**Background**
Fruit growers need the grass under and between their trees kept short without spraying. Tractor mowers can't get below low branches, and hand trimming round trunks takes days. A specialist maker of orchard machinery wants an autonomous, battery-driven tracked mulching robot, sold and serviced through dealers. It has a welding and machining shop. One fitter assembles each machine.

**Goals**
- Mow a strip at least 1.1 m wide, reaching at least 130 mm past the machine's own flank on one side, between the trunks. Whatever reaches out must give way to a trunk without barking it.
- Leave 40 to 65 mm of stubble on uneven ground. Blades turn at 3,500 rpm.
- Mow at 1.5 km/h or faster, and climb, descend and park on 15 degree grass slopes.
- Run 3.5 hours per charge at a mean draw of 735 W.
- One person must reach the main blades without tools, lifting no more than 150 N. They must be dead by then.
- After a stop command the blades must rest within 2 seconds, even if the controller has failed.

**Constraints**
- 100 machines a year for five years.
- Height at work at most 400 mm, to pass under branches. With everything that reaches sideways pushed back, it passes a 1.3 m gap.
- Mass at most 150 kg, for a dealer's loading ramp.
- The existing charging station suits 25.6 V batteries and gives 25 A; recharging must fit into an 8 hour night.
- Wet grass, dust, stones, sun and washing with a hose.
- Emergency stop to ISO 13850.
- Dealer price about 30,000 euros, so parts and labour should stay below 14,000. Tooling for the whole machine may cost 60,000 euros.

## Design

**Where the mower goes under a 400 mm ceiling**

The height limit settles the layout. With the mower under the belly, the stack is 50 mm of stubble, 114 of motor above the blades, a 7 mm floor, a 171 mm battery, 65 to the top of the lid and 44 of antenna: 451 mm. That fails, so the mower goes in front, where it also cuts grass before the tracks flatten it. The battery sits low between the tracks. The highest points are then the hinge ears, at about 345 mm.

The tracks are 832 mm wide outside, so the front has to cut about 1 m. Two 500 mm discs would do it, but at 3,500 rpm their tips run at 0.25 × 366 = 92 m/s. Five 204 mm circles run at 37 m/s, so a stone leaves with about a sixth of the energy. The spindles stand 200 mm apart across the machine, where 198 mm circles would leave 2 mm of grass standing between heads and these overlap by 4. In one row the blades would collide, so I set heads two and four 63 mm forward, which leaves nearly 6 mm between the circles.

A rigid deck would scalp humps. Each head therefore hangs on its own four-bar linkage and follows a swivelling skid, with 2 × 86 × sin 18° = 53 mm of travel at the link pins. The links converge, so the head tips about 6 degrees nose down at work. It cuts at about 46 mm in front and 57 at the sides.

**Blades that meet stones**

Each disc carries three hardened 420 stainless blades on 4 mm pins. A blade weighs about 4.3 g, with its middle at 76 mm radius, so it pulls 0.0043 × 0.076 × 366² = 44 N. That holds it out in grass and lets it fold on a stone. If one is lost, the lower spindle bearing sees about 77 N, which a 6002 carries easily.

The disc sits directly on the shaft of a frameless 0.42 N m motor. I allow 540 W for mowing, or 77 W per disc, which is 0.21 N m. That leaves half the torque for thick tufts. A lip seal behind a wrap guard keeps grass from the bearings.

**Past the trunk and back**

The strip between the trunks gets a boom with two smaller discs, behind the front cut. The inner disc's circle overlaps that cut by 8 mm; with the motors 10 mm further out, 2 mm would stay uncut. A powered boom would need an actuator and fast control. A gas spring needs neither, and saves their cost. At 180 N on a 44 mm lever it holds the boom out with 8 N m, or 16 N at the boom's end. Swung back 64 degrees the lever is 126 mm, which gives about 23 N m and 45 N, and somewhat more as the gas force rises. A trunk close to the pivot feels more than that. The arm also hinges upward 14 degrees, and a skid under the shell lifts it over bumps. A glass-fibre feeler at the front reaches 93 mm beyond the shell and reports each trunk first.

**Reaching the blades**

A deck standing at 90 degrees would need a latch. Mine swings 168 degrees and lies past centre above the chassis, with the blades facing up. Deck and heads should weigh 26 kg, 0.243 m ahead of the hinge: 62 N m, or 109 N at the front edge, 0.57 m out. Their weight also hangs about 0.14 m below the hinge, so the moment peaks about 30 degrees up, at 26 × 9.81 × 0.28 = 71 N m, or about 125 N. Coming back takes about 93 N. A motor isn't worth its cost there.

Two oil dampers slow the fall either way. They work between 108.5 and 162.8 mm, within their 106 to 166. Reed switches in the hinge arms open both stop channels when the deck leaves its seat.

**Tracks, thrust and what it can bend**

Each track has a 200 W gearmotor giving 28 N m, 55 at peak. At the track's steel cords the sprocket radius is 85 mm, so the rated thrust is 2 × 28 / 0.085 = 660 N. A 15 degree slope with 15 % rolling resistance needs 1,275 × (0.26 + 0.15) = about 520 N. One turn a second gives 0.53 m/s, or 1.9 km/h. The 1 N m brakes act through 50:1, so each holds 50 N m where parking needs 14.

At peak torque, with half the machine's weight on it, the outer 6005 bearing carries about 1.5 kN before track tension. Its static rating is about 6 kN.

The same thrust can ram an outer head into a stump. The middle of that head hangs 122 mm beyond the gusset: 660 × 0.122 = 81 N m, about 105 MPa in the 20 × 20 × 2 stainless crossbar, or 135 with the twist. Stainless 304 yields near 205. Peak thrust doubles the stress, and a stump against the head's outer guard hoop nearly doubles it too. Either can bend the tube, so while mowing the controller must limit the drive current to 48 N m for both tracks together. That is 48 / 0.085 = 565 N, under a tenth more than the slope's estimated need, and gives about 180 MPa at the hoop, or 195 with the twist, which is too near yield to rely on. Downhill the weight adds up to 330 N, and a stump at the hoop can then still bend the tube, at about 285 MPa. Before release the crossbar needs a thicker wall and a longer gusset. What the first blow does, before any limit acts, is to be tested.

**Where 60,000 euros of tooling goes**

The chassis has to keep a battery dry and hold both axles true. Welded from plate it would have about 3 m of watertight seam, and would warp before machining. I cast it in A356 in a metal die. If half the tooling money goes into that die, it adds 30,000 / 500 = 60 euros a machine. The casting needs draft, and a slide for the front seats; the axle seats are milled.

Injection moulds for the hood, lid, covers, tray and boom shell would use up the rest, so these are vacuum formed in ASA, with generous radii and one wall thickness each. The links are investment cast. The deck frame is sawn tube and laser-cut plate, welded in stainless 304. Housings, wheels and hubs are turned or milled from 6061. The discs are acetal, which is light and can be turned in batches of this size.

**Power, stops and cables**

The 25.6 V, 130 Ah lithium iron phosphate battery holds 3.33 kWh. Using 80 % at 735 W gives 3.6 hours. It is bought, as are motors, gearboxes, tracks, bearings, dampers and sensors.

Two contactors in series feed the drives. When they drop, a break contact puts a resistor across the motor rail and the discs brake themselves. Stop buttons front and rear break both coils, and the safety edges open both contactors.

Four cables cross the hinge near its axis: two power trunks, signals and charging. A distributor in the deck's tray sends one cable to each head. All nine motor drivers are the same board.

**Building and mending it**

The boom bracket goes on first, because the right track covers its screws. Then come the drive cartridges, rollers and idlers. With the idler slid 22 mm forward the endless track passes over the wheels. Battery, electronics, boom and lid follow. The deck is built apart, plugged together from above before its hood goes on, and pinned to the chassis last. For one fitter, the 26 kg deck and 27 kg battery call for a hoist; that is to be tried.

On the folded deck a blade change means six screws, a cover and a disc, and the pins stay in the hub. A boom disc comes off downward with its pins and blades.

**Check against the brief**

- Width: met on a straight run, 1.24 m in one strip. The cuts overlap by 4 mm between front heads and 8 mm between front and boom, and the boom's own two just meet. That closes the strip only on a straight run: the boom cuts 0.73 m behind the front, so 1 degree of side slip shifts it 13 mm. On slopes and in bends the controller therefore drives a second pass, 50 mm further from the trunks, which brings the boom's inner disc over what is left. That works up to (50 + 8) / 13 = about 4.5 degrees of slip; whether wet slopes cause more is to be tested.
- Reach: met, about 140 mm past the hanging side flaps, while the boom stays out. Whether 8 N m holds it there in tall grass and uphill is to be tested; if not, it needs a stronger spring. Giving way to trunks: only when driving forward, as the boom can't yield in reverse. The controller therefore refuses to reverse or turn in any way that carries the boom backward beside a trunk, so a robot blocked in the row has to wait for help. That stays open: the buyer must be asked whether it will do, or the boom needs a pivot that yields both ways. No machine is released without this rule, the second pass and the current limit, none of which is in the model yet. Kindness to bark: to be tested.
- Stubble: met on level ground, 46 to 57 mm in front and about 50 under the boom. On rough ground: to be tested.
- Blade speed: 3,500 rpm is the motors' setting; holding it in thick grass is to be tested. The boom's tips run at only 22 m/s and will cut less cleanly; if trials show too ragged a cut, its blade circles must grow.
- Speed: met, 1.9 km/h. Slope: the brakes suffice. Climbing while mowing isn't shown, with 565 N against a roughly estimated 520; a stronger crossbar would let the limit rise. Pull, grip and balance are to be tested.
- Run time: met by calculation, 3.6 hours at 735 W. The draw itself is to be measured.
- Charging: 130 / 25 = 5.2 hours plus the final taper; met by calculation.
- Height: met, 345 mm. Gap: met, about 1.19 m over the flaps. Pushed back, the boom trails about 0.35 m behind the chassis.
- Mass: about 130 kg by estimate, to be weighed.
- Lifting: about 125 N at most by estimate, to be tested. No tools, and the blades' supply is cut on opening.
- Blade stop: I expect about a second; to be tested.
- Washing, wet grass, dust, sun, stones and ISO 13850: to be tested.
- Cost: not costed. The passive boom, hand-folded deck, formed covers and single large die serve it. Quotes must still show parts and labour below 14,000 euros, and all tooling within 60,000.

design.py (build123d, millimetres) builds the pieces and their assembly, and ends with product, the parts list, where each made piece names the folder of its shop programs. Its other words: bodies: what moves as one, the first standing still; joins: how the copies of a body hold; joints: a tree, each at 0 in the pose drawn; flexible: thin and springy; stops: copies that meet at the end of a range; loops: pins that close a linkage; couples: gears, screws, belts and cables; cables: drawn only; order: each copy with the way it comes from, and how far; show: about six seconds of the product at work; limbs: a latch, tab or flap that bends as part of its piece; yearly: how many are made in a year; spec: the ratings, loads, sizes and flows of such a product; drives: what moves each axis. Part 1 of 5:

FILE: design.py
"""Tracked orchard mulching robot, standing on its tracks with the mowing deck folded back over the chassis."""
import math
from functools import cache
from typing import NamedTuple

from build123d import *

# The robot's front is -y and its right side -x. Deck pieces are drawn with the deck lowered, and placed by DECK.

# ---------------------------------------------------------------- sizes: axes
HINGE_Y, HINGE_Z = 10, 318
FOLD = 168
HEAD_PITCH, HEAD_Y, STAGGER = 200, -215, 63
DISC_Z = 75  # lower face of the discs, heads on their upper stops
TRACK_X, AXLE_Z, DRIVE_Y = 346, 101, 155
BOOM_X, BOOM_Y, BOOM_CRANK = -303, 529, (17, -77)  # the upright pivot, and where it lies from the arm's root
BOOM_SWEEP = 14
BOOM_SWING, BOOM_LIFT = 64, 14  # swung back, the boom lies within the hood's width
BOOM_MOTORS = (258, 384)  # from the arm's root; the inner disc's cut overlaps the front one
BOOM_DISC_Z = 38
FEELER_X, FEELER_Y, FEELER_SWING = -310, -442, 70

# ---------------------------------------------------------------- sizes: mowing motor, z from the disc's lower face
NECK_D, NECK_Z = 40, 29
HOUSING_D, HOUSING_FLATS, HOUSING_Z, HOUSING_TOP = 70, 60, 35, 86
SEAL_D, SEAL_SEAT, WEB_BORE = 26, 7.5, 23  # lip seal 15 x 26 x 7
LOWER_BEARING_Z, UPPER_BEARING_Z = 38, 77
STATOR_D, STATOR_Z, STACK, WINDING, AIR_GAP_D, ROTOR_BORE = 50, 54, 14, 4, 35, 26  # frameless motor 50 x 14
SPINDLE_D, SPINDLE_END_D, SPINDLE_Z = 15, 12, 8.5
KEY_W, KEY_L, KEY_Z = 4, 16, 18.5  # DIN 6885
MOUNT_Y, MOUNT_Z = 11, 42  # screws through the rails
SHIELD_T, SHIELD_SCREW_R, LEAD_HOLE_Y = 6, 30, -19.5
SHIELD_SCREW_ANGLES = (63, -45)  # the rear pair stands closer, so that its countersinks lie inside the lid's O-ring
CAP_W, CAP_L, CAP_H, CAP_Y, CAP_CORNER, CAP_WALL = 76, 92, 34, -10, 10, 5  # 27 free over the board, for plugs 17.6 high and their leads
CAP_SCREW_X, CAP_SCREW_Y, CAP_ROOM_CORNER = 29.5, 37.5, 18
VENT_Y, GLAND_Y = -30, 21
CAP_HOLES, CAP_HOLE_D, CAP_HOLE_DEPTH = ((19, -52.5), (34.5, -10)), 3, 3
DRIVER_W, DRIVER_L, DRIVER_CORNER, DRIVER_SCREW_X = 64, 80, 17.5, 27.5
PAD_T, PCB_T = 0.5, 1.6
GUARD_D, GUARD_Z = 48, 20
CAP_Z = HOUSING_TOP + SHIELD_T

# ---------------------------------------------------------------- sizes: discs and blades
DISC_D, DISC_FACE, DISC_TOP = 118, 2, 12
COVER_D, COVER_T, COVER_CROWN, COVER_HEX = 90, 6.5, 1.5, 22
DISC_SCREW_R, DISC_SCREW_SPREAD, DISC_SCREW_SEAT = 35, 34, 4
HUB_D, HUB_Z, HUB_T = 112, 14, 5
HUB_PILOT_D, HUB_FOOT, HUB_BOSS_D, HUB_TOP = 24, 8, 26, 28
BLADE_STOP_R, BLADE_PIN_D, BLADE_PIN_L = 40, 4, 12
BLADE_PIVOT_R, BLADE_L, BLADE_ROOT_W, BLADE_TIP_W = 50, 52, 10, 13  # the circles overlap across the machine
BLADE_T, BLADE_Z, BLADE_BEVEL = 1, 12.5, 30
BOOM_DISC_D, BOOM_PIVOT_R, BOOM_BLADE_L, BOOM_STOP_R, BOOM_SCREW_R, BOOM_PIN_SEAT = 82, 33, 28, 24, 19, 6
DISC_TURNS = (-90, -50, -78, -68, -61)
BLADE_SWINGS = ((0, 42, -9), (104, 20, -77), (2, 18, -31), (3, 4, -20), (104, 0, -67))

# ---------------------------------------------------------------- sizes: head and linkage, from the spindle
RAIL_T, RAIL_BEND_R, RAIL_TAPER, RAIL_BEND_Y = 8, 12, 10, -100
RAIL_LOW, RAIL_HIGH, RAIL_EAR_R = 34, 80, 12
SKID_Y, NOSE_W, NOSE_FRONT, NOSE_REAR, NOSE_Z, NOSE_TOP = -207, 34, -228, -178, 93, 116
NOSE_SCREW_Y, NOSE_SCREW_Z = (-185, -222), 110
FLANGE_W, FLANGE_T, FLANGE_BORE, FLANGE_SCREW_X, FLANGE_SCREW_Y = 54, 4, 25, 21, (-188, -218)
SKID_D, SKID_WALL, SKID_TOP, SKID_DROP, SKID_BEND_R, SKID_BEND, SKID_TAIL = 18, 2, 84, 60, 36, 75, 32
SKID_TURNS = (-6, 1, 4, 8, 12)
LINK_L, LINK_W, LINK_H, LINK_RAIL_T, LINK_RAIL_L = 86, 76, 20, 7.6, 66
LINK_WEB_T, LINK_WEB_START, LINK_WEB_END, LINK_RIB_W, LINK_BARREL_W = 4, 17, 64.5, 5, 57.2
LINK_PIN_D, LINK_BUSH_D, LINK_BUSH_L = 8, 10, 7.5
HEAD_PIN_Y, LOWER_PIN_Z, UPPER_PIN_Z = 48, 54, 102
LOWER_RISE, UPPER_RISE, LOWER_DROP, UPPER_DROP = 18, 29, 36, 37.35  # slopes of the links on the upper stop, and their swings
BRACKET_W, BRACKET_BOSS_R, BRACKET_TOP, TONGUE_T, BUMPER_D, BUMPER_L = 58, 10, 72, 5, 14, 58
HOOP_D, HOOP_Z, HOOP_PLATE_T = 8, 26, 4
HOOP_PLATE_GAP = 6  # over the turning hub
OPEN_HOOP = (57, 20, (36, 78, 26), (128, 64, 12))  # start ahead of the spindle, heading, then (radius, angle, straight)
CLOSED_HOOP = (57, 20, (18, 72, 11), (126, 67, 23), (22, 72, 15), (14, 70, 44))
HOOP_LEGS = (32, 34)

# ---------------------------------------------------------------- sizes: deck frame
TUBE, TUBE_WALL, TUBE_R = 20, 2, 2.5
BAR_L, BAR_Y, BAR_Z = 856, -58, 117
MEMBER_X, FRONT_BAR_Y, FRONT_BAR_Z = 132, -476, 226
POST, POST_X, POST_TOP = 25, 64, 272
POST_CAP_T = 5
OUTRIGGER_END, BRACE_ANGLE = 236, 30
GUSSET_T, HOOD_POST_Y, HOOD_PLATE_T = 3, -92, 5
STRUT_T, STRUT_W, STRUT_X, STRUT_Y, SLEEVE_D, RIVET_NUT_D = 4, 14, 189, -234, 14, 6
HINGE_ARM_T, HINGE_BOSS_R, HINGE_ARM_SLOPE, HINGE_ARM_FOOT = 8, 16, 40, 208
DAMPER_X, DAMPER_ON_EAR, DAMPER_ON_ARM, DAMPER_POST_D, DAMPER_PIN_D = 109, (12, 284), (-79, 225), 20, 15  # the dampers keep stroke in hand at both ends
STUD_X, STUD_D, STUD_TIP_D, STUD_L, STUD_TIP_L = 230, 18, 14, 31, 11

# ---------------------------------------------------------------- sizes: hood and skirts
RIM = ((0, -543, 150), (436, -494, 70), (554, -176, 110), (437, -9, 70))  # the screw line: x, y, corner radius
RIM_SCREWS = ((125, 251, 377), (70, 172, 274), (62, 164), (81, 187, 302))  # along each of its sides
RIM_Z, RIM_OUT, RIM_IN = 202, 8, 10
HOOD_T, HOOD_TOP, HOOD_DRAFT, HOOD_EDGE_R, HOOD_SLOPE = 4, 305, 15, 14, 14
PLATEAU = ((228, -55), (272, -140), (236, -296))
HOOD_SCREWS = ((200, -72), (244, -142), (203, -255))
NOTCH_X, NOTCH_Y = 126, -52
CHANNEL_W, CHANNEL_Y, CHANNEL_Z, HOOD_STOP_Y = 40, -272, 283, -296
CONTACT_X, CONTACT_Y, CONTACT_D, PAD_Z = 151, -424, 56, 283
FEELER_PAD_D, PAD_R = 70, 10
TRAY_W, TRAY_FRONT, TRAY_REAR, TRAY_Z, TRAY_T, TRAY_LIP = 224, -338, -104, 242, 3.2, 14
TRAY_DRAINS, DRAIN_D = ((88, -128), (24, -318)), 8
DIMPLE_X, DIMPLE_Y, DIMPLE_D, DIMPLE_Z = 77, -283, 22, 263
STRIP_W, STRIP_T, CLOTH, FOLD_R, STRIP_JOINT = 15, 3, 1, 3, 50
EDGE_W, EDGE_H = 7, 16
EDGE_LIP, EDGE_LIP_T = 3, 2  # the lips with which the safety edge grips the rim
SIDE_FLAP_L, SIDE_FLAP_DROOP, SIDE_FLAP_HANG, SEAM_W, FLAP_WING, FLAP_LAP = 180, 30, 85, 11, 74, 9  # the slopes are with the deck turned over, and at work
APRON_W, APRON_SCREWS = 236, (-90, 30, 90)
ROD_D, ROD_L, ROD_Y = 6, 620, -58
FEELER_HUB_D, FEELER_HUB_T, FEELER_SCREW_R, FEELER_CLAMP_X, FEELER_SENSOR_H = 98, 12, 13, 22, 20

# ---------------------------------------------------------------- sizes: chassis
TUB_X, TUB_FRONT, TUB_REAR, TUB_Z, TUB_TOP, TUB_R, TUB_DRAFT = 260, 56, 634, 49, 252, 20, 1.5
TUB_SIDE, TUB_END, TUB_FLOOR, TUB_LIP, TUB_LIP_T, CAST_R = 16, 10, 7, 15, 9, 1.5
SIDE_X, SIDE_TOP, BOOM_SEAT_X, FRONT_Y, FRONT_SEAT_Y = 253, 168, 256, 61, 59.5  # flat seats
BULKHEAD_Y, SHELF_Z, SHELF_X, SHELF_Y = 350, 156, 150, (76, 341)
GASKET_T, GASKET_GAP, LID_T, LID_X, LID_FRONT, LID_REAR = 3, 2, 3.7, 277, 37, 654
LID_HOLE_D, PANEL_GASKET_T, PANEL_GASKET_GAP, TUB_VENT = 7, 1, 0.8, (594, 183)
LID_WALL_X, LID_WALL_FRONT, LID_WALL_REAR, LID_TOP, ROOF_SLOPE, TAIL_Y, TAIL_SLOPE = 250, 64, 624, 292, 5, 397, 2.4
LID_REAR_SCREWS, LID_FRONT_SCREWS, LID_SIDE_SCREWS = (0, 68, 136, 220), (50, 140, 230), range(90, 600, 100)
STRIPE_X = 40
SIDE_COVER = ((2, 25, 8), (342, 60, 45), (266, 658, 22), (142, 686, 10), (2, 397, 20))  # from the stripe's edge
SIDE_COVER_H, SIDE_COVER_T, SIDE_COVER_SCREWS, SIDE_COVER_RESTS = 18.1, 3.1, ((32, 170), (32, 311)), ((175, 110), (175, 570))
ANTENNA_Y, ANTENNA_D = 240, 135
PANEL_Y, REAR_STOP_X = 592, 98
EAR_X, EAR_T, EAR_BEND_R, EAR_LOW, EAR_HIGH, FOLD_STOP_S = 87, 6, 12, 170, 236, 36
SWITCH_AT, SWITCH_L, MAGNET_D = (-48, 262), 30, 8  # switches in the hinge arms, magnets in the ears
HINGE_SCREW_X, HINGE_SCREW_Z, GLAND_WINDOW = 62, (182, 224), (46, 178, 228)
REAR_RAIL_L, REAR_RAIL_H, REAR_RAIL_T, REAR_RAIL_Z, REAR_POST_X, REAR_POST_L, REAR_EDGE_W = 520, 30, 8, 200, (75, 225), 35, 30
ISOLATOR_AT, REAR_GLAND_AT = (210, 140), (-200, 231)  # in the rear wall
STOP_POST_D, BUFFER_H = 24, 15
BATTERY_W, BATTERY_L, BATTERY_H, BATTERY_Y, STRAP_W, STRAP_T, STRAP_FOOT_X, STRAP_FOOT_Z = 380, 250, 171, 487, 50, 3, 216, 70
STRAP_PAD_T, STRAP_GAP = 2, 1.6
PLATE_T, MAIN_W, MAIN_L, MAIN_Y, MAIN_LIFT = 3, 140, 100, 150, 8
TRACK_DRIVERS, CONTACTORS, FUSE_BLOCK, COMPUTER = ((-150, 130), (150, 130)), ((110, 290), (35, 290)), (185, 270), (-120, 282)
BRAKE_RESISTOR = (-18, 290)

# ---------------------------------------------------------------- sizes: tracks, z outward from the chassis side
WHEEL_D, POCKETS, SPAN_PITCHES, CORD_DEPTH = 158, 16, 11, 6  # the track's steel cords lie so far under its inner face
TRACK_W, TRACK_T, LUG_H, LUG_W = 140, 12, 10, 22
GUIDE_H, GUIDE_W, GUIDE_L, WHEEL_W = 12, 16, 18, 60  # drive lugs inside the track
SPROCKET_W, SPROCKET_RECESS_D, SPROCKET_WEB, SPROCKET_BORE = 100, 120, (80, 112), 22
SPROCKET_WASHER_D, SUPPORT_T, END_WASHER_T = 32, 2, 4  # the washers that the sprocket is clamped between
ROLLER_D, ROLLER_Y = 80, (282, 379)
CARRIER_T, AXLE_D, AXLE_BODY_D, WHEEL_BEARING_INSET = 10, 20, 26, (9, 12)
CARRIER_SCREW_Y, CARRIER_SCREW_Z, SLIDE_SCREW, LUG_Y = (257, 404), (92, 132), (30, 25), 430
SLIDE_SLACK, SLIDE_TAKE_UP, TENSION_L = 22, 10, 100  # the idler's travel forward and back, and its screw
CARTRIDGE_D, CARTRIDGE_IN, CARTRIDGE_FLANGE_D, CARTRIDGE_SCREW_R, BARREL_D, BARREL_L = 86, 16, 118, 52.5, 60, 74
SHAFT_BEARING_Z, SHAFT_SEAL_Z, GEARBOX_SCREW_R, GEARBOX_D, GEAR_RATIO = (-12, 50), 66, 36.5, 62, 50

# ---------------------------------------------------------------- sizes: boom
BOOM_BRACKET_T, BOOM_BRACKET_Z, BOOM_BRACKET_Y, BOOM_BRACKET_LOW = 8, 218, (484, 566), 170
BOOM_SCREW_Y, BOOM_SCREW_Z, BOOM_BUFFER = (498, 552), (183, 205), (440, 227)
BOOM_GLANDS = ((604, 231), (604, 209), (582, 231))  # for both motors and the angle reader
BOOM_PIVOT_D, BOOM_FOOT_D, BOOM_BUSH_D, BOOM_BUSH_T, BOOM_BUSH_L = 25, 40, 28, 1.5, 11.5
BOOM_HUB_D, BOOM_HUB_Z, BOOM_HUB_H, BOOM_FLOOR_T, FORK_H, FORK_T, FORK_STEP = 48, 228, 25, 8, 32, 10, -50
LIFT_X, LIFT_Z, LIFT_PIN_L, LIFT_LOCK_Y, KNUCKLE_TAIL, TONGUE_L, TONGUE_TOP = 8, 249, 70, -30, 22, 82, 248
BOOM_PAD_L, BOOM_PAD_T, BOOM_PAD_GAP = 16, 2, 1.8
ARM_W, ARM_T, ARM_START, ARM_LEG, ARM_BEND_R, ARM_FOOT, ARM_SCREWS, ARM_TIES = 40, 12, 36, 181, 42, 66, (52, 72), (112, 132)
BLOCK_T, BLOCK_H, BLOCK_SCREW_Z = 20, 54, (42, 70)
ANGLE_T, ANGLE_TOP, ANGLE_SCREW_Z, SHELL_SCREW_X, SHELL_SCREWS, SHELF_START = 4, 84, (38, 74), 48, range(244, 409, 41), 232
SHELL_W, SHELL_T, SHELL_END, SHELL_EDGE_R = 168, 3.7, 514, 20
SHELL_Z, SHELL_START, SHELL_CORNER, SHELL_GAP = 35, 177, 60, 2  # the rim lies below the discs and is closed round the inner one
BOW_X, BOW_W, BOW_T, BOW_Z, BOW_LEG_Y, BOW_SOLE_Y, BOW_TAB_Y, BOW_RAMP, BOW_BEND_R = 346, 30, 3, 20, 64, 38, 40, 30, 6  # the boom's skid
SPRING_EYE, SPRING_ANCHOR, SPRING_LUG_T, SPRING_LUG_W, SPRING_LUG_LOW, SPRING_SCREW_Z = (12, 50), (-290, 145), 5, 48, 204, 214

LEAD_D, MAIN_CABLE_D = 6, 9  # the cable to each motor, and the battery's of 25 mm2
HINGE_CABLES = {"left": (10, 20, 30, 203), "right": (10, 20, -30, 203), "charging": (8, 16, 7, 190), "signals": (6, 12, -7, 217)}  # diameter, gland, x and z

PITCH = {3: 0.5, 4: 0.7, 5: 0.8, 6: 1, 8: 1.25, 10: 1.5, 12: 1.5, 16: 1.5, 20: 1.5}
CLEAR = {3: 3.4, 4: 4.5, 5: 5.5, 6: 6.6, 8: 9, 10: 10.5}
BEARINGS = {"6001": (12, 28, 8), "3902": (15, 28, 10), "6002": (15, 32, 9), "6004": (20, 42, 12), "6005": (25, 47, 12)}
TIGHT = 0.005  # on the radius of a k5 seat under a turning inner ring
UP, DOWN, LEFT, RIGHT, FRONT, REAR = (0, 0, 1), (0, 0, -1), (1, 0, 0), (-1, 0, 0), (0, -1, 0), (0, 1, 0)
SIDES = (1, -1)


# ---------------------------------------------------------------- geometry and features
def sin(angle):
    return math.sin(math.radians(angle))


def cos(angle):
    return math.cos(math.radians(angle))


def tan(angle):
    return math.tan(math.radians(angle))


def polar(radius, angle, at=(0, 0)):
    return (at[0] + radius * cos(angle), at[1] + radius * sin(angle))


def circle_of(radius, count, start=0):
    return [polar(radius, start + 360 * k / count) for k in range(count)]


def both(half):
    """The corners of one half and their mirror images about x = 0."""
    return [*half, *[(-c[0], *c[1:]) for c in reversed(half) if c[0]]]


def oblong(x0, x1, y0, y1, r=0):
    return [(x0, y0, r), (x1, y0, r), (x1, y1, r), (x0, y1, r)]


def octagon(width, length, corner, r, y=0):
    w, l = width / 2, length / 2
    return both([(w - corner, y - l, r), (w, y - l + corner, r), (w, y + l - corner, r), (w - corner, y + l, r)])


def neighbours(corners):
    points = [Vector(c[0], c[1]) for c in corners]
    return [(p, (points[k - 1] - p).normalized(), (points[(k + 1) % len(points)] - p).normalized(), c[2] if len(c) > 2 else 0)
            for k, (p, c) in enumerate(zip(points, corners))]


def outline(corners):
    """A face through corners (x, y) or (x, y, radius)."""
    bends = []
    for p, back, on, r in neighbours(corners):
        half = back.get_angle(on) / 2
        bends.append((p + back * r / tan(half), p + (back + on).normalized() * (r / sin(half) - r), p + on * r / tan(half)) if r else (p, p, p))
    edges = []
    for (a, m, b), following in zip(bends, bends[1:] + bends[:1]):
        edges += [Edge.make_three_point_arc(a, m, b)] if (a - b).length > 1e-6 else []
        edges += [Edge.make_line(b, following[0])] if (b - following[0]).length > 1e-6 else []
    face = Face(Wire(edges))
    return face if face.normal_at().Z > 0 else -face


def grown(corners, by):
    """A convex outline's corners, offset outward."""
    return [(*tuple(p - (back + on).normalized() * by / sin(back.get_angle(on) / 2))[:2], max(r + by, 1) if r else 0) for p, back, on, r in neighbours(corners)]


def disc(at, d):
    return Face(Wire.make_circle(d / 2, Plane((at[0], at[1], 0))))


def slab(face, z0, z1, mode=Mode.ADD, on=Plane.XY):
    """Extrudes a face or a list of corners between two heights over a plane."""
    face = outline(face) if isinstance(face, list) else face
    extrude((on.offset(z0).location * face).faces(), z1 - z0, dir=on.z_dir, mode=mode)


def frustum(corners, z0, z1, draft):
    """A solid on the outline at z0 that narrows by the draft toward z1."""
    ends = [Pos(0, 0, z) * outline(grown(corners, by)).outer_wire() for z, by in ((z0, 0), (z1, -abs(z1 - z0) * tan(draft)))]
    return Solid.make_loft(ends, ruled=True)


def turn(profile, mode=Mode.ADD):
    """Revolves corners (radius, z) about z."""
    revolve(Plane.XZ.location * outline(profile), Axis.Z, mode=mode)


def rod(d, z0, z1, at=(0, 0), mode=Mode.ADD):
    slab(disc(at, d), z0, z1, mode)


class Bore(NamedTuple):
    at: tuple
    along: tuple
    d: float
    depth: float
    kind: str = "drill"  # drill, ream, tap or sink


def drill(bores):
    """Holes with the drill's point; a tapped hole's core runs three pitches past its thread, and a sunk one takes an ISO 10642 head."""
    tools = []
    for at, along, d, depth, kind in bores:
        r, end, wall = d / 2, depth, [(d / 2, -1), (d / 2, depth)]
        if kind == "tap":
            r, end = (d - PITCH[d]) / 2, depth + 3 * PITCH[d]
            wall += [(r, depth), (r, end)]
        if kind == "sink":
            wall[:1] = [(d + 0.1, -1), (d + 0.1, 0), (r, r + 0.1)]
        section = Plane.XZ.location * outline([(0, -1), *wall, (0, end + 0.6 * r)])
        tools.append(Plane(at, z_dir=along).location * Solid.revolve(section, 360, Axis.Z))
    add(tools, mode=Mode.SUBTRACT)


def punch(places, d, z0=-1, z1=400):
    add([Solid.make_cylinder(d / 2, z1 - z0, Plane((p[0], p[1], z0))) for p in places], mode=Mode.SUBTRACT)


def pierced(face, places, d):
    return face.cut(*[disc(p, d) for p in places]).face()


class Flange(NamedTuple):
    """An edge flange to the left of the edge from a to b. Its corners (along the edge, outward) run from b's end round to a's."""
    a: tuple
    b: tuple
    angle: float
    radius: float
    corners: list
    more: tuple = ()
    holes: tuple = ()  # (along, outward, diameter)

    @property
    def width(self):
        return math.dist(self.a, self.b)

    @property
    def edge(self):
        return Plane((*self.a, 0), x_dir=(self.b[0] - self.a[0], self.b[1] - self.a[1], 0), z_dir=UP).location

    @property
    def face(self):
        face = outline([(0, 0), (self.width, 0), *self.corners])
        return face.cut(*[disc(h, h[2]) for h in self.holes]).face() if self.holes else face


class Sheet(NamedTuple):
    face: Face
    thickness: float
    on: Plane = Plane.XY
    flanges: tuple = ()


def fold(sheet):
    """Sheet metal or cloth: the base face and its edge flanges."""
    t = sheet.thickness

    def leaves(face, place, flanges):
        yield place * Solid.extrude(face, (0, 0, t))
        for f in flanges:
            centre = (0, 0, t + f.radius if f.angle > 0 else -f.radius)
            section = Plane.XZ.location * outline(oblong(0, f.width, 0, t))
            yield place * f.edge * Solid.revolve(section, abs(f.angle), Axis(centre, (math.copysign(1, f.angle), 0, 0)))
            yield from leaves(f.face, place * f.edge * Pos(centre) * Rot(f.angle, 0, 0) * Pos(-Vector(centre)), f.more)

    add(list(leaves(sheet.face, sheet.on.location, sheet.flanges)))


def pleats(a, b, folds):
    """A cloth flap on the edge from a to b: folds are (angle, length, a's end moves by, b's end moves by)."""
    (angle, length, left, right), *rest = folds
    ends = (left, length), (math.dist(a, b) + right, length)
    return Flange(a, b, angle, FOLD_R, [ends[1], ends[0]], (pleats(*ends, rest),) if rest else ())


def bent(start, heading, toward, first, bends):
    """The centre line of a rod bent in one plane: a straight, then (radius, angle, straight) for each bend."""
    with BuildLine() as line:
        last = Line((0, 0), (first, 0))
        for radius, angle, straight in bends:
            arc = JernArc(last @ 1, last % 1, radius, angle)
            last = Line(arc @ 1, arc @ 1 + (arc % 1) * straight)
    return Plane(start, x_dir=heading, z_dir=Vector(heading).cross(Vector(toward))).location * line.wire()


def keyseat(width, length, z, r0, r1):
    """A round-ended slot along z, from r0 to r1 along +x."""
    return Plane.YZ.offset(r0).location * Solid.extrude(outline(oblong(-width / 2, width / 2, z - length / 2, z + length / 2, width / 2)), (0, 0, r1 - r0))


def rounded(core, radius):
    """A convex body grown by a radius, which rounds all its edges."""
    return core.offset_3d([], radius, kind=Kind.ARC)


def roofed(body, planes, below):
    for plane in planes:
        body = body.split(plane.offset(-below), Keep.BOTTOM)
    return body.solid()


def creases(shape, inside=True):
    """A solid's sharp inside corners, or its outside ones."""
    meeting, found = {}, []
    for face in shape.faces():
        for edge in face.edges():
            meeting.setdefault(edge, []).append(face)
    for edge, faces in meeting.items():
        a, b = (face.normal_at(edge @ 0.5) for face in (faces[0], faces[-1]))
        if a.get_angle(b) > 10 and shape.is_inside(edge @ 0.5 + (a - b).normalized() * 0.05) == inside:
            found.append(edge)
    return found


def above(body, z):
    return body.split(Plane.XY.offset(z), Keep.TOP)


def sloping(at, heading, slope):
    """A plane through a point that falls by the slope toward the heading."""
    return Plane(at, x_dir=(*polar(1, heading + 90), 0), z_dir=(*polar(sin(slope), heading), cos(slope)))


# ---------------------------------------------------------------- standard parts
def hexagon(flats, r=0):
    return [(*p, r) for p in circle_of(flats / 2 / cos(30), 6)]


def shank(d, length):
    turn([(0, 0), (d / 2, 0), (d / 2, 0.1 * d - length), (0.4 * d, -length), (0, -length)])


HEXAGONS = {4: (7, 2.8), 5: (8, 3.5), 6: (10, 4), 8: (13, 5.3), 10: (16, 6.4)}  # ISO 4017: flats, head height
SOCKETS = {3: (5.5, 2.5), 4: (7, 3), 5: (8.5, 4), 6: (10, 5), 8: (13, 6)}  # ISO 4762: head, key


@cache
def make_cap_screw(d, length):
    head, key = SOCKETS[d]
    with BuildPart() as screw:
        shank(d, length)
        turn([(0, 0), (head / 2, 0), (head / 2, 0.9 * d), (head / 2 - 0.1 * d, d), (0, d)])
        slab(hexagon(key), 0.45 * d, d, Mode.SUBTRACT)
    return screw.part


def make_set_screw(d, length):
    with BuildPart() as screw:
        shank(d, length)
        slab(hexagon(d / 2), -d / 2, 0, Mode.SUBTRACT)
    return screw.part


@cache
def make_hex_screw(d, length):
    flats, height = HEXAGONS[d]
    with BuildPart() as screw:
        shank(d, length)
        slab(hexagon(flats), 0, height)
    return screw.part


@cache
def make_button_screw(d, length):
    with BuildPart() as screw:
        shank(d, length)
        turn([(0, 0), (0.95 * d, 0), (0.95 * d, 0.1 * d), (0.75 * d, 0.36 * d), (0.4 * d, 0.55 * d), (0, 0.55 * d)])
        slab(hexagon(0.6 * d), 0.2 * d, d, Mode.SUBTRACT)
    return screw.part


@cache
def make_sunk_screw(d, length):
    with BuildPart() as screw:
        shank(d, length)
        turn([(0, 0), (1.12 * d, 0), (d / 2, -0.62 * d), (0, -0.62 * d)])
        slab(hexagon(0.6 * d), -0.4 * d, 0, Mode.SUBTRACT)
    return screw.part


@cache
def make_nut(d, flats, height):
    with BuildPart() as nut:
        slab(hexagon(flats), 0, height)
        punch([(0, 0)], d)
    return nut.part


@cache
def make_lock_nut(d, flats, height, overall):
    with BuildPart() as nut:
        slab(hexagon(flats), 0, height)
        turn([(0, height), (0.47 * flats, height), (0.4 * flats, overall), (0, overall)])
        punch([(0, 0)], d)
    return nut.part


STUD_IN, STUD_OUT = 16, 25  # DIN 835


@cache
def make_slide_stud():
    with BuildPart() as stud:
        shank(8, STUD_IN)
        turn([(0, 0), (4, 0), (4, STUD_OUT - 0.8), (3.2, STUD_OUT), (0, STUD_OUT)])
    return stud.part


@cache
def make_ring(bore, outside, height):
    """Washers and sleeves."""
    with BuildPart() as ring:
        turn(oblong(bore / 2, outside / 2, 0, height))
    return ring.part


@cache
def make_lip_seal(bore, outside):
    r0, r1 = bore / 2, outside / 2
    with BuildPart() as seal:
        turn([(r0 + 1, 0), (r1, 0), (r1, 6.5), (r1 - 0.4, 7), (r1 - 1.6, 7), (r1 - 1.6, 1.6), (r0 + 2, 1.6), (r0 + 2.2, 6), (r0 + 0.6, 6), (r0 - 0.04, 4.8), (r0 + 1, 2.5)])
    return seal.part


def raceway(size, play):
    bore, outside, width = BEARINGS[size]
    r = bore / 2 + 0.16 * (outside - bore) + play
    return r, [(r, width / 2 - 2 - play), (r + 2, width / 2 - 1 - play), (r + 2, width / 2 + 1 + play), (r, width / 2 + 2 + play)] if size == "6001" else []


@cache
def make_inner_ring(size):
    (bore, _, width), (r, balls) = BEARINGS[size], raceway(size, 0)
    with BuildPart() as ring:
        turn([(bore / 2, 0), (r, 0), *balls, (r, width), (bore / 2, width)])
    return ring.part


@cache
def make_outer_ring(size):
    (bore, outside, width), (r0, balls) = BEARINGS[size], raceway(size, 0.05)
    r1, seal = outside / 2, outside / 2 - 0.16 * (outside - bore)
    with BuildPart() as ring:
        turn([(r0, 0.3), (seal, 0.3), (seal, 0), (r1, 0), (r1, width), (seal, width), (seal, width - 0.3), (r0, width - 0.3), *balls[::-1]])
    return ring.part


@cache
def make_clip(groove, outside, thickness):
    """Circlips and E-clips."""
    with BuildPart() as clip:
        turn(oblong(groove / 2, outside / 2, 0, thickness))
        slab([(0, 0), polar(outside, -25), polar(outside, 25)], 0, thickness, Mode.SUBTRACT)
    return clip.part


@cache
def make_bush(bore, outside, length, flange, t=1):
    r0, r1 = bore / 2 + 0.03, outside / 2 + 0.025
    with BuildPart() as bush:
        turn([(r0, t), (flange / 2, t), (flange / 2, 0), (r1, 0), (r1, t + 0.8 - length), (r1 - 0.3, t - length), (r0, t - length)])
    return bush.part


@cache
def make_clevis_pin(d, grip, groove, slot):
    with BuildPart() as pin:
        r, end = d / 2 - 0.02, -grip - slot - 2.5
        turn([(0, 2), (r + 2, 2), (r + 2, 0), (r, 0), (r, -grip), (groove / 2, -grip), (groove / 2, -grip - slot), (r, -grip - slot), (r, end + 0.6), (r - 0.6, end), (0, end)])
    return pin.part


@cache
def make_dowel(d, length):
    with BuildPart() as pin:
        turn([(0, 0), (0.4 * d, 0), (d / 2, 0.1 * d), (d / 2, length - 0.1 * d), (0.4 * d, length), (0, length)])
    return pin.part


@cache
def make_key(width, length):
    with BuildPart() as key:
        add(keyseat(width, length, 0, 0, width))
    return key.part


@cache
def make_gland(thread, cable):
    with BuildPart() as gland:
        r = thread / 2
        slab(hexagon(thread + 2), 0, 4)
        turn([(0, -6), (r, -6), (r, 7), (0, 7)])
        slab(hexagon(thread + 2), 7, 14)
        turn([(0, 14), (r + 1, 14), (r, 17), (r - 1.5, 19), (0, 19)])
        punch([(0, 0)], cable, -6)
    return gland.part


@cache
def make_standoff(d, flats, height, stud):
    with BuildPart() as standoff:
        slab(hexagon(flats), 0, height)
        shank(d, stud)
        punch([(0, 0)], d, height - min(2 * d, height - 1.5))
    return standoff.part


@cache
def make_cable_tie(width, length):
    """Drawn closed round a bar and the cables beside it, its tail cut off."""
    bundle = oblong(-width / 2, width / 2, -length / 2, length / 2, 0.2)
    with BuildPart() as tie:
        slab(outline(grown(bundle, 1.3)).cut(outline(bundle)), -2.4, 2.4)
        slab(oblong(-4, 4, length / 2 + 0.5, length / 2 + 5.6), -4, 4)
    return tie.part


@cache
def make_stick_on_buffer(d, height):
    with BuildPart() as buffer:
        turn([(0, 0), (d / 2, 0), (0.4 * d, height), (0, height)])
    return buffer.part


SHOULDER_D, SHOULDER_L, EYE_T = 8, 12, 10


@cache
def make_shoulder_screw():
    """ISO 7379, standing on its shoulder."""
    r = SHOULDER_D / 2 - 0.02
    with BuildPart() as screw:
        shank(6, 11)
        turn([(0, 0), (r, 0), (r, SHOULDER_L), (6.5, SHOULDER_L), (6.5, SHOULDER_L + 5), (6, SHOULDER_L + 5.5), (0, SHOULDER_L + 5.5)])
        slab(hexagon(4), SHOULDER_L + 2, SHOULDER_L + 6, Mode.SUBTRACT)
    return screw.part


class Strut(NamedTuple):
    """A gas spring or damper between two eyes."""
    closed: float
    tube: float
    rod: float
    pin: float
    eye: float
    neck: float


DAMPER, GAS_SPRING = Strut(106, 20, 8, DAMPER_PIN_D, 22, 13), Strut(258, 22, 8, SHOULDER_D, 16, 20)


def strut_half(strut, profile):
    """An eye at the origin, and a tube or rod along x."""
    with BuildPart() as half:
        revolve(outline(profile), Axis.X)
        slab(oblong(0, strut.neck, -6, 6), -EYE_T / 2, EYE_T / 2)
        rod(strut.eye, -EYE_T / 2, EYE_T / 2)
        punch([(0, 0)], strut.pin + 0.1, -EYE_T)
    return half.part


def make_strut_tube(strut):
    start, end, r, bore = strut.neck, strut.closed - strut.neck - 1, strut.tube / 2, strut.rod / 2 + 0.05
    return strut_half(strut, [(start, 0), (start + 3, 0), (start + 3, bore), (end, bore), (end, r, 2), (start, r, 3)])


def make_strut_rod(strut):
    return strut_half(strut, oblong(strut.neck, strut.closed - strut.neck - 4, 0, strut.rod / 2))


# ---------------------------------------------------------------- mowing motor
def housing_profile():
    neck, body, seal, web, bearing, stator = NECK_D / 2 + 0.04, HOUSING_D / 2, SEAL_D / 2, WEB_BORE / 2, BEARINGS["6002"][1] / 2 + 0.012, STATOR_D / 2 + 0.025
    room, seal_top = LOWER_BEARING_Z + BEARINGS["6002"][2], NECK_Z + SEAL_SEAT
    return [(seal + 0.4, NECK_Z), (neck - 0.5, NECK_Z), (neck, NECK_Z + 0.8), (neck, HOUSING_Z), (body - 1, HOUSING_Z), (body, HOUSING_Z + 1), (body, HOUSING_TOP - 0.5),
            (body - 0.5, HOUSING_TOP), (stator + 0.5, HOUSING_TOP), (stator, HOUSING_TOP - 0.8), (stator, STATOR_Z), (stator - 1, STATOR_Z), (stator - 1, room),
            (bearing + 0.4, room), (bearing, room - 0.6), (bearing, LOWER_BEARING_Z), (web, LOWER_BEARING_Z), (web, seal_top), (seal, seal_top), (seal, NECK_Z + 0.8)]


SHIELD_SCREWS = both([polar(SHIELD_SCREW_R, angle) for angle in SHIELD_SCREW_ANGLES])
CAP_SCREWS = [(s * CAP_SCREW_X, CAP_Y + k * CAP_SCREW_Y) for s in SIDES for k in SIDES]
DRIVER_SCREWS = [(s * DRIVER_SCREW_X, 0) for s in SIDES]
HOUSING_TOP_BORES = [Bore((*p, HOUSING_TOP), DOWN, 4, 12, "tap") for p in SHIELD_SCREWS]
HOUSING_SIDE_BORES = [Bore((s * HOUSING_FLATS / 2, k * MOUNT_Y, MOUNT_Z), (-s, 0, 0), 5, 10, "tap") for s in SIDES for k in SIDES]


def make_motor_housing():
    with BuildPart() as housing:
        turn(housing_profile())
        slab(oblong(-HOUSING_FLATS / 2, HOUSING_FLATS / 2, -HOUSING_D, HOUSING_D), 0, HOUSING_TOP, Mode.INTERSECT)
        drill(HOUSING_TOP_BORES + HOUSING_SIDE_BORES)
    return housing.part


def spindle_profile(stock=0):
    """Stock is left on the rounds that are ground after hardening. The seal's land is a little under the bearing's seat, so that the bearing passes it freely."""
    end, seat, rotor, land = SPINDLE_END_D / 2, SPINDLE_D / 2, ROTOR_BORE / 2, SPINDLE_D / 2 - 0.025 + stock
    shoulder, magnets, top = LOWER_BEARING_Z + BEARINGS["6002"][2], STATOR_Z - 2, UPPER_BEARING_Z + BEARINGS["6001"][2]
    loose, tight = stock - 0.015, stock + TIGHT
    return [(0, SPINDLE_Z), (end - 0.5, SPINDLE_Z), (end + loose, SPINDLE_Z + 0.5), (end + loose, HUB_TOP), (seat - 0.4, HUB_TOP), (land, HUB_TOP + 1), (land, LOWER_BEARING_Z - 1),
            (seat + tight, LOWER_BEARING_Z), (seat + tight, shoulder), (seat + 2, shoulder), (seat + 2, magnets - 3), (rotor + 1.5, magnets - 3), (rotor + 1.5, magnets), (rotor + loose, magnets),
            (rotor + loose, magnets + STACK + 3.5), (rotor - 0.5, magnets + STACK + 4), (end + 2, magnets + STACK + 4), (end + 2, UPPER_BEARING_Z), (end + tight, UPPER_BEARING_Z),
            (end + tight, top - 0.5), (end - 0.5, top), (0, top)]


SPINDLE_BORE = Bore((0, 0, SPINDLE_Z), UP, 5, 13, "tap")
KEY_R = SPINDLE_END_D / 2 - 2.5


def make_spindle():
    with BuildPart() as spindle:
        turn(spindle_profile())
        add(keyseat(KEY_W, KEY_L, KEY_Z, KEY_R, SPINDLE_D), mode=Mode.SUBTRACT)
        drill([SPINDLE_BORE])
    return spindle.part


CAP_OUTLINE = octagon(CAP_W, CAP_L, CAP_CORNER, 8, CAP_Y)
CAP_ROOM = octagon(CAP_W - 2 * CAP_WALL, CAP_L - 2 * CAP_WALL, CAP_ROOM_CORNER, 4, CAP_Y)
WAVE_H = 1  # the wave washer's working height
SHIELD_SEAT_TOP = UPPER_BEARING_Z + BEARINGS["6001"][2] + WAVE_H
SHIELD_PILOT_D, LEAD_HOLE_D, BOARD_HOLE_D, LEAD_BUSH_BORE = STATOR_D, 7, 8, 5.6
STATOR_LEADS = [(2.4, 1.5, 180), *[(1.8, 1.8, angle) for angle in (-80, 0, 80)]]  # diameter, and radius and angle in the bush
SHIELD_BORES = ([Bore((*p, CAP_Z), DOWN, CLEAR[4], SHIELD_T + 1, "sink") for p in SHIELD_SCREWS]
                + [Bore((*p, CAP_Z), DOWN, 4, SHIELD_T + 1.5, "tap") for p in CAP_SCREWS]
                + [Bore((x, CAP_Y + y, CAP_Z), DOWN, 3, SHIELD_T + 1, "tap") for x, y in DRIVER_SCREWS]
                + [Bore((0, LEAD_HOLE_Y, CAP_Z), DOWN, LEAD_HOLE_D, CAP_Z - UPPER_BEARING_Z + 1)])


def make_end_shield():
    with BuildPart() as shield:
        slab(CAP_OUTLINE, HOUSING_TOP, CAP_Z)
        seat, pilot = BEARINGS["6001"][1] / 2, SHIELD_PILOT_D / 2
        turn([(seat + 0.3, UPPER_BEARING_Z), (pilot - 0.3, UPPER_BEARING_Z), (pilot, UPPER_BEARING_Z + 0.3), (pilot, HOUSING_TOP), (seat, HOUSING_TOP), (seat, UPPER_BEARING_Z + 0.3)])
        punch([(0, 0)], 2 * seat, z1=SHIELD_SEAT_TOP)
        drill(SHIELD_BORES)
    return shield.part


def make_lead_bush():
    bore, r, collar, length = LEAD_BUSH_BORE / 2, LEAD_HOLE_D / 2, BOARD_HOLE_D / 2 - 0.1, CAP_Z - UPPER_BEARING_Z
    with BuildPart() as bush:
        turn([(bore, 2), (collar, 2), (collar, 0), (r + 0.04, 0), (r + 0.04, 1 - length), (r - 0.3, -length), (bore, -length)])
    return bush.part


CORD, CORD_GROOVE = 1.5, (2.1, 1.15)
CAP_TOP = CAP_Z + CAP_H
CAP_BORES = [Bore((0, y, CAP_TOP), DOWN, 12, CAP_WALL + 3, "tap") for y in (VENT_Y, GLAND_Y)] + [Bore((*p, CAP_TOP), DOWN, CAP_HOLE_D, CAP_HOLE_DEPTH) for p in both(CAP_HOLES)]


def make_motor_lid():
    with BuildPart() as lid:
        slab(CAP_OUTLINE, CAP_Z, CAP_TOP)
        chamfer(lid.faces().sort_by(Axis.Z)[-1].edges(), 1)
        slab(CAP_ROOM, CAP_Z, CAP_TOP - CAP_WALL, Mode.SUBTRACT)
        groove = [outline(grown(CAP_ROOM, (CAP_WALL + s * CORD_GROOVE[0]) / 2)) for s in SIDES]
        slab(groove[0].cut(groove[1]), CAP_Z, CAP_Z + CORD_GROOVE[1], Mode.SUBTRACT)
        punch(CAP_SCREWS, CLEAR[4])
        drill(CAP_BORES)
    return lid.part


def make_lid_ring():
    path = Pos(0, 0, CAP_Z + CORD_GROOVE[1] / 2) * outline(grown(CAP_ROOM, CAP_WALL / 2)).outer_wire()
    with BuildPart() as ring:
        sweep(Plane(path @ 0, z_dir=path % 0).location * disc((0, 0), CORD), path)
    return ring.part


DRIVER_OUTLINE = octagon(DRIVER_W, DRIVER_L, DRIVER_CORNER, 0)
DRIVER_LEAD_HOLE = ((0, LEAD_HOLE_Y - CAP_Y), BOARD_HOLE_D)
DRIVER_PLUGS = {"supply": (0, GLAND_Y - CAP_Y), "motor": (17, -10.5), "encoder": (-9.5, -35)}


def driver_face():
    return pierced(pierced(outline(DRIVER_OUTLINE), DRIVER_SCREWS, 3.2), DRIVER_LEAD_HOLE[:1], DRIVER_LEAD_HOLE[1])


def make_driver_board():
    with BuildPart() as board:
        slab(driver_face(), 0, PCB_T)
    return board.part


def make_thermal_pad():
    with BuildPart() as pad:
        slab(driver_face(), 0, PAD_T)
    return pad.part


def guard_profile():
    r, neck, lip = GUARD_D / 2, NECK_D / 2, HUB_BOSS_D / 2 + 0.7
    return [(lip, GUARD_Z), (r - 1, GUARD_Z), (r, GUARD_Z + 1), (r, HOUSING_Z), (neck + 0.4, HOUSING_Z), (neck, HOUSING_Z - 0.4), (neck, NECK_Z - 0.5), (lip, NECK_Z - 0.5)]


def make_wrap_guard():
    with BuildPart() as guard:
        turn(guard_profile())
    return guard.part


def make_stator():
    with BuildPart() as stator:
        outer, inner = STATOR_D / 2, AIR_GAP_D / 2
        turn(oblong(inner, outer, 0, STACK))
        coil = Solid.make_box(outer - inner - 3.2, 5.6, STACK + 2 * WINDING, Plane((inner + 1.3, -2.8, -WINDING)))
        add([Rot(0, 0, 20 * k) * coil for k in range(18)])
    return stator.part


def make_wave_washer():
    wave = (WAVE_H - 0.3) / 2
    rims = [Edge.make_spline([(*polar(r, a), wave + wave * cos(3 * a)) for a in range(0, 360, 15)], periodic=True) for r in (11.5, 13.8)]
    with BuildPart() as washer:
        extrude(Face.make_surface_from_curves(*rims), 0.3, dir=UP)
    return washer.part


def make_vent():
    with BuildPart() as vent:
        turn([(0, -6), (6, -6), (6, 0), (11, 0), (11, 3), (14, 3), (14, 10), (12, 12.5), (0, 13)])
        add([Solid.make_cylinder(1, 11, Plane((*p, 3))) for p in circle_of(14, 16)], mode=Mode.SUBTRACT)
        slab(Compound([Rot(0, 0, 22.5 * k) * outline(oblong(5, 15, -0.4, 0.4)) for k in range(16)]), 12, 14, Mode.SUBTRACT)
    return vent.part


# ---------------------------------------------------------------- discs and blades
DISC_SCREWS = [polar(DISC_SCREW_R, 120 * k + s * DISC_SCREW_SPREAD) for k in range(3) for s in SIDES]
BOOM_DISC_SCREWS = circle_of(BOOM_SCREW_R, 3, 60)
HUB_KEYWAY = SPINDLE_END_D / 2 + 1.8


def hub_profile(d):
    bore, pilot, boss, top = SPINDLE_END_D / 2, HUB_PILOT_D / 2 - 0.05, HUB_BOSS_D / 2, HUB_Z + HUB_T
    return [(bore, HUB_FOOT), (pilot - 0.5, HUB_FOOT), (pilot, HUB_FOOT + 0.5), (pilot, HUB_Z), (d / 2, HUB_Z), (d / 2, top - 1), (d / 2 - 1, top), (boss, top),
            (boss, HUB_TOP - 0.5), (boss - 0.5, HUB_TOP), (bore + 0.3, HUB_TOP), (bore, HUB_TOP - 0.3)]


def hub_bores(screws, pivot, pinned):
    """The blade pins are pressed into a front hub, which faces up when the blades are changed, and slide into a boom hub, which faces down."""
    d, kind = (BLADE_PIN_D, "ream") if pinned else (BLADE_PIN_D + 0.1, "drill")
    return [Bore((*p, HUB_Z), UP, 4, HUB_T + 1.5, "tap") for p in screws] + [Bore((*p, HUB_Z), UP, d, HUB_T + 1, kind) for p in circle_of(pivot, 3)]


def hub(d, screws, pivot, pinned):
    with BuildPart() as part:
        turn(hub_profile(d))
        slab(oblong(0, HUB_KEYWAY, -KEY_W / 2, KEY_W / 2), HUB_FOOT, HUB_TOP, Mode.SUBTRACT)
        drill(hub_bores(screws, pivot, pinned))
    return part.part


def make_disc_hub():
    return hub(HUB_D, DISC_SCREWS, BLADE_PIVOT_R, True)


def make_boom_disc_hub():
    return hub(BOOM_DISC_D - 4, BOOM_DISC_SCREWS, BOOM_PIVOT_R, False)


def disc_profile(d, stop, recess=0):
    r, bore = d / 2, HUB_PILOT_D / 2
    face = [(bore, COVER_T), (recess / 2, COVER_T), (recess / 2, DISC_FACE)] if recess else [(bore, DISC_FACE)]
    return [*face, (r - 2, DISC_FACE), (r, DISC_FACE + 2), (r, DISC_TOP - 0.5), (r - 0.5, DISC_TOP), (stop, DISC_TOP), (stop, HUB_Z), (bore + 0.4, HUB_Z), (bore, HUB_Z - 0.4)]


def disc_bores(screws, pivot, pinned=False):
    pin = (BLADE_PIN_D, BOOM_PIN_SEAT, "ream") if pinned else (BLADE_PIN_D + 0.2, 5.6)
    return [Bore((*p, HUB_Z), DOWN, CLEAR[4], HUB_Z) for p in screws] + [Bore((*p, DISC_TOP), DOWN, *pin) for p in circle_of(pivot, 3)]


def make_blade_disc():
    with BuildPart() as part:
        turn(disc_profile(DISC_D, BLADE_STOP_R, COVER_D + 0.4))
        drill(disc_bores(DISC_SCREWS, BLADE_PIVOT_R))
    return part.part


SCREW_POCKET_D, BOOM_SCREW_SEAT = 8, 7


def make_boom_disc():
    with BuildPart() as part:
        turn(disc_profile(BOOM_DISC_D, BOOM_STOP_R))
        drill(disc_bores(BOOM_DISC_SCREWS, BOOM_PIVOT_R, pinned=True))
        punch(BOOM_DISC_SCREWS, SCREW_POCKET_D, z1=BOOM_SCREW_SEAT)
    return part.part


COVER_BORE, COVER_HEX_R = 20, 2.2  # round corners in the hexagon


def cover_profile():
    return [(COVER_BORE / 2, 0), (20, 0), (COVER_D / 2 - 0.5, COVER_CROWN), (COVER_D / 2, DISC_FACE), (COVER_D / 2, COVER_T), (COVER_BORE / 2, COVER_T)]

def make_disc_cover():
    with BuildPart() as cover:
        turn(cover_profile())
        slab(hexagon(COVER_HEX, COVER_HEX_R), 0, COVER_T, Mode.SUBTRACT)
        punch(DISC_SCREWS, CLEAR[4])
        punch(DISC_SCREWS, SCREW_POCKET_D, z1=DISC_SCREW_SEAT)
    return cover.part


def blade_edges(length):
    """The two cutting edges, each with the steel on its left."""
    half = lambda x: (BLADE_ROOT_W + (BLADE_TIP_W - BLADE_ROOT_W) * x / length) / 2
    tail, tip = -BLADE_ROOT_W, length + 5
    return [[(tail, -half(tail)), (tip, -half(tip))], [(tip, half(tip)), (tail, half(tail))]]


def blade_sheet(length):
    tail = BLADE_ROOT_W / 2
    half = tail - (BLADE_TIP_W - BLADE_ROOT_W) / 2 * tail / length
    corners = [(-tail, -half, 4), (length, -BLADE_TIP_W / 2, 0.5), (length, BLADE_TIP_W / 2, 0.5), (-tail, half, 4)]
    return Sheet(pierced(outline(corners), [(0, 0)], BLADE_PIN_D + 0.3), BLADE_T)


def blade(length):
    with BuildPart() as part:
        fold(blade_sheet(length))
        for a, b in blade_edges(length):
            along = Plane((*a, 0), x_dir=(a[1] - b[1], b[0] - a[0], 0), z_dir=(b[0] - a[0], b[1] - a[1], 0))
            slab([(0, 0.1), (2 / tan(BLADE_BEVEL), 2.1), (-1, 2.1), (-1, 0.1)], 0, math.dist(a, b), Mode.SUBTRACT, along)
    return part.part


def make_blade():
    return blade(BLADE_L)


def make_boom_blade():
    return blade(BOOM_BLADE_L)


def blade_fold(pivot, stop, length):
    """How far a blade folds back before it lies against the disc's boss."""
    taper = math.degrees(math.atan((BLADE_TIP_W - BLADE_ROOT_W) / 2 / length))
    return 180 - taper - math.degrees(math.asin((stop + BLADE_ROOT_W / 2 * cos(taper)) / pivot))


# ---------------------------------------------------------------- head: rails, nose, skid, hoops
LOWER_PIN, UPPER_PIN = (HEAD_PIN_Y, LOWER_PIN_Z), (HEAD_PIN_Y, UPPER_PIN_Z)
LOWER_ROOT, UPPER_ROOT = polar(LINK_L, -LOWER_RISE, LOWER_PIN), polar(LINK_L, -UPPER_RISE, UPPER_PIN)
RAIL_X = HOUSING_FLATS / 2


def rail_sheet(side):
    """The rail at +x (side 1) or -x: flat beside the motor, then set in toward the nose."""
    arcs = 2 * RAIL_BEND_R + RAIL_T
    slant = (RAIL_X - NOSE_W / 2 - arcs * (1 - cos(RAIL_TAPER))) / sin(RAIL_TAPER)
    nose = RAIL_BEND_Y - arcs * sin(RAIL_TAPER) - slant * cos(RAIL_TAPER)
    ear, low, high = HEAD_PIN_Y + RAIL_EAR_R, RAIL_LOW + 24, RAIL_HIGH + 16
    base = outline([(RAIL_BEND_Y, low), (-48, RAIL_LOW, 20), (30, RAIL_LOW, 10), (ear, RAIL_LOW + 10, 10), (ear, UPPER_PIN_Z + RAIL_EAR_R, 10),
                    (CAP_Y + CAP_L / 2 + 1, UPPER_PIN_Z + RAIL_EAR_R, 10), (CAP_Y + CAP_L / 2 + 1, RAIL_HIGH, 4), (-64, RAIL_HIGH, 20), (RAIL_BEND_Y, high)])
    depth = NOSE_TOP - NOSE_Z
    tip = Flange((NOSE_Z - low, slant), (NOSE_TOP - low, slant), side * RAIL_TAPER, RAIL_BEND_R, [(depth, nose - NOSE_FRONT, 3), (0, nose - NOSE_FRONT, 3)])
    taper = Flange((RAIL_BEND_Y, low), (RAIL_BEND_Y, high), -side * RAIL_TAPER, RAIL_BEND_R, [(NOSE_TOP - low, slant - 25, 20), tip.b, tip.a], (tip,))
    return Sheet(base, RAIL_T, Plane.YZ.offset(RAIL_X if side > 0 else -RAIL_X - RAIL_T), (taper,))


def rail_bores(side):
    outer, inward = side * (RAIL_X + RAIL_T), (-side, 0, 0)
    return ([Bore((outer, *pin), inward, LINK_PIN_D, RAIL_T + 1, "ream") for pin in (LOWER_PIN, UPPER_PIN)]
            + [Bore((outer, k * MOUNT_Y, MOUNT_Z), inward, CLEAR[5], RAIL_T + 1) for k in SIDES]
            + [Bore((side * (NOSE_W / 2 + RAIL_T), y, NOSE_SCREW_Z), inward, CLEAR[4], RAIL_T + 1) for y in NOSE_SCREW_Y]
            + [Bore((side * FLANGE_SCREW_X, y, NOSE_Z), UP, 4, 9.5, "tap") for y in FLANGE_SCREW_Y])


def rail(side):
    with BuildPart() as part:
        fold(rail_sheet(side))
        drill(rail_bores(side))
    return part.part


def make_left_rail():
    return rail(1)


def make_right_rail():
    return rail(-1)


NOSE_BORES = [Bore((s * NOSE_W / 2, y, NOSE_SCREW_Z), (-s, 0, 0), 4, 10, "tap") for s in SIDES for y in NOSE_SCREW_Y]
NOSE_RELIEF_D = 24


def make_nose_block():
    with BuildPart() as block:
        slab(oblong(-NOSE_W / 2, NOSE_W / 2, NOSE_FRONT, NOSE_REAR), NOSE_Z, NOSE_TOP)
        punch([(0, SKID_Y)], BEARINGS["3902"][1], z1=NOSE_Z + BEARINGS["3902"][2])
        punch([(0, SKID_Y)], NOSE_RELIEF_D)
        drill(NOSE_BORES)
    return block.part


FLANGE_SCREWS = [(s * FLANGE_SCREW_X, y) for s in SIDES for y in FLANGE_SCREW_Y]


def skid_flange_sheet():
    face = pierced(outline(oblong(-FLANGE_W / 2, FLANGE_W / 2, NOSE_FRONT, NOSE_REAR, 3)), FLANGE_SCREWS, CLEAR[4])
    return Sheet(pierced(face, [(0, SKID_Y)], FLANGE_BORE), FLANGE_T, Plane.XY.offset(NOSE_Z - FLANGE_T))


def make_skid_flange():
    with BuildPart() as flange:
        fold(skid_flange_sheet())
    return flange.part


SKID_BENDING = ((0, 0, SKID_TOP), DOWN, (0, 1, 0), SKID_DROP, [(SKID_BEND_R, SKID_BEND, SKID_TAIL)])
SKID_LINE = bent(*SKID_BENDING)
SKID_CLIP_Z = NOSE_Z + BEARINGS["3902"][2]


def make_skid_tube():
    with BuildPart() as tube:
        sweep(Pos(0, 0, SKID_TOP) * pierced(disc((0, 0), SKID_D), [(0, 0)], SKID_D - 2 * SKID_WALL), SKID_LINE)
    return tube.part


def stem_profile():
    spigot, collar, seat = SKID_D / 2 - SKID_WALL - 0.15, SKID_D / 2, BEARINGS["3902"][0] / 2
    return [(0, SKID_TOP - 12), (spigot - 0.5, SKID_TOP - 12), (spigot, SKID_TOP - 11.5), (spigot, SKID_TOP), (collar, SKID_TOP), (collar, NOSE_Z),
            (seat, NOSE_Z), (seat, SKID_CLIP_Z + 3.5), (seat - 0.5, SKID_CLIP_Z + 4), (0, SKID_CLIP_Z + 4)]


STEM_GROOVE = (14.3, SKID_CLIP_Z, 1.1)  # DIN 471: diameter, start, width


def groove(d, z, width):
    turn(oblong(d / 2, d, z, z + width), Mode.SUBTRACT)


def make_skid_stem():
    with BuildPart() as stem:
        turn(stem_profile())
        groove(*STEM_GROOVE)
    return stem.part


def plug_profile():
    spigot, r = SKID_D / 2 - SKID_WALL - 0.15, SKID_D / 2
    return [(0, -7), (spigot - 0.5, -7), (spigot, -6.5), (spigot, 0), (r, 0), (r, 1.5), (r - 2, 3), (0, 3)]


def make_skid_plug():
    with BuildPart() as plug:
        turn(plug_profile())
    return plug.part


HOOP_X = RAIL_X + RAIL_T + HOOP_PLATE_T


def hoop_bending(side):
    ahead, heading, *bends = CLOSED_HOOP if side > 0 else OPEN_HOOP
    return ((side * (HOOP_X + HOOP_D / 2 * sin(heading)), -ahead, HOOP_Z), (side * cos(heading), -sin(heading), 0), (side * sin(heading), cos(heading), 0), HOOP_LEGS[side > 0], bends)


def hoop(side):
    line = bent(*hoop_bending(side))
    with BuildPart() as part:
        sweep(Plane(line @ 0, z_dir=line % 0).location * disc((0, 0), HOOP_D), line)
    return part.part


def make_open_hoop():
    return hoop(-1)


def make_closed_hoop():
    return hoop(1)


def hoop_plate_sheet():
    face = outline(both([(44, HUB_Z + HUB_T + HOOP_PLATE_GAP, 3), (50, GUARD_Z, 3), (66, GUARD_Z, 3), (66, HOOP_Z + 9, 5), (22, MOUNT_Z + 9, 10)]))
    return Sheet(pierced(face, [(k * MOUNT_Y, MOUNT_Z) for k in SIDES], CLEAR[5]), HOOP_PLATE_T, Plane.YZ)


def make_hoop_plate():
    with BuildPart() as plate:
        fold(hoop_plate_sheet())
    return plate.part


# ---------------------------------------------------------------- linkage
LINK_BORES = ([Bore((s * LINK_W / 2, 0, 0), (-s, 0, 0), LINK_BUSH_D, LINK_RAIL_T + 1, "ream") for s in SIDES]
              + [Bore((LINK_BARREL_W / 2, -LINK_L, 0), (-1, 0, 0), LINK_BUSH_D, LINK_BARREL_W + 1, "ream")])
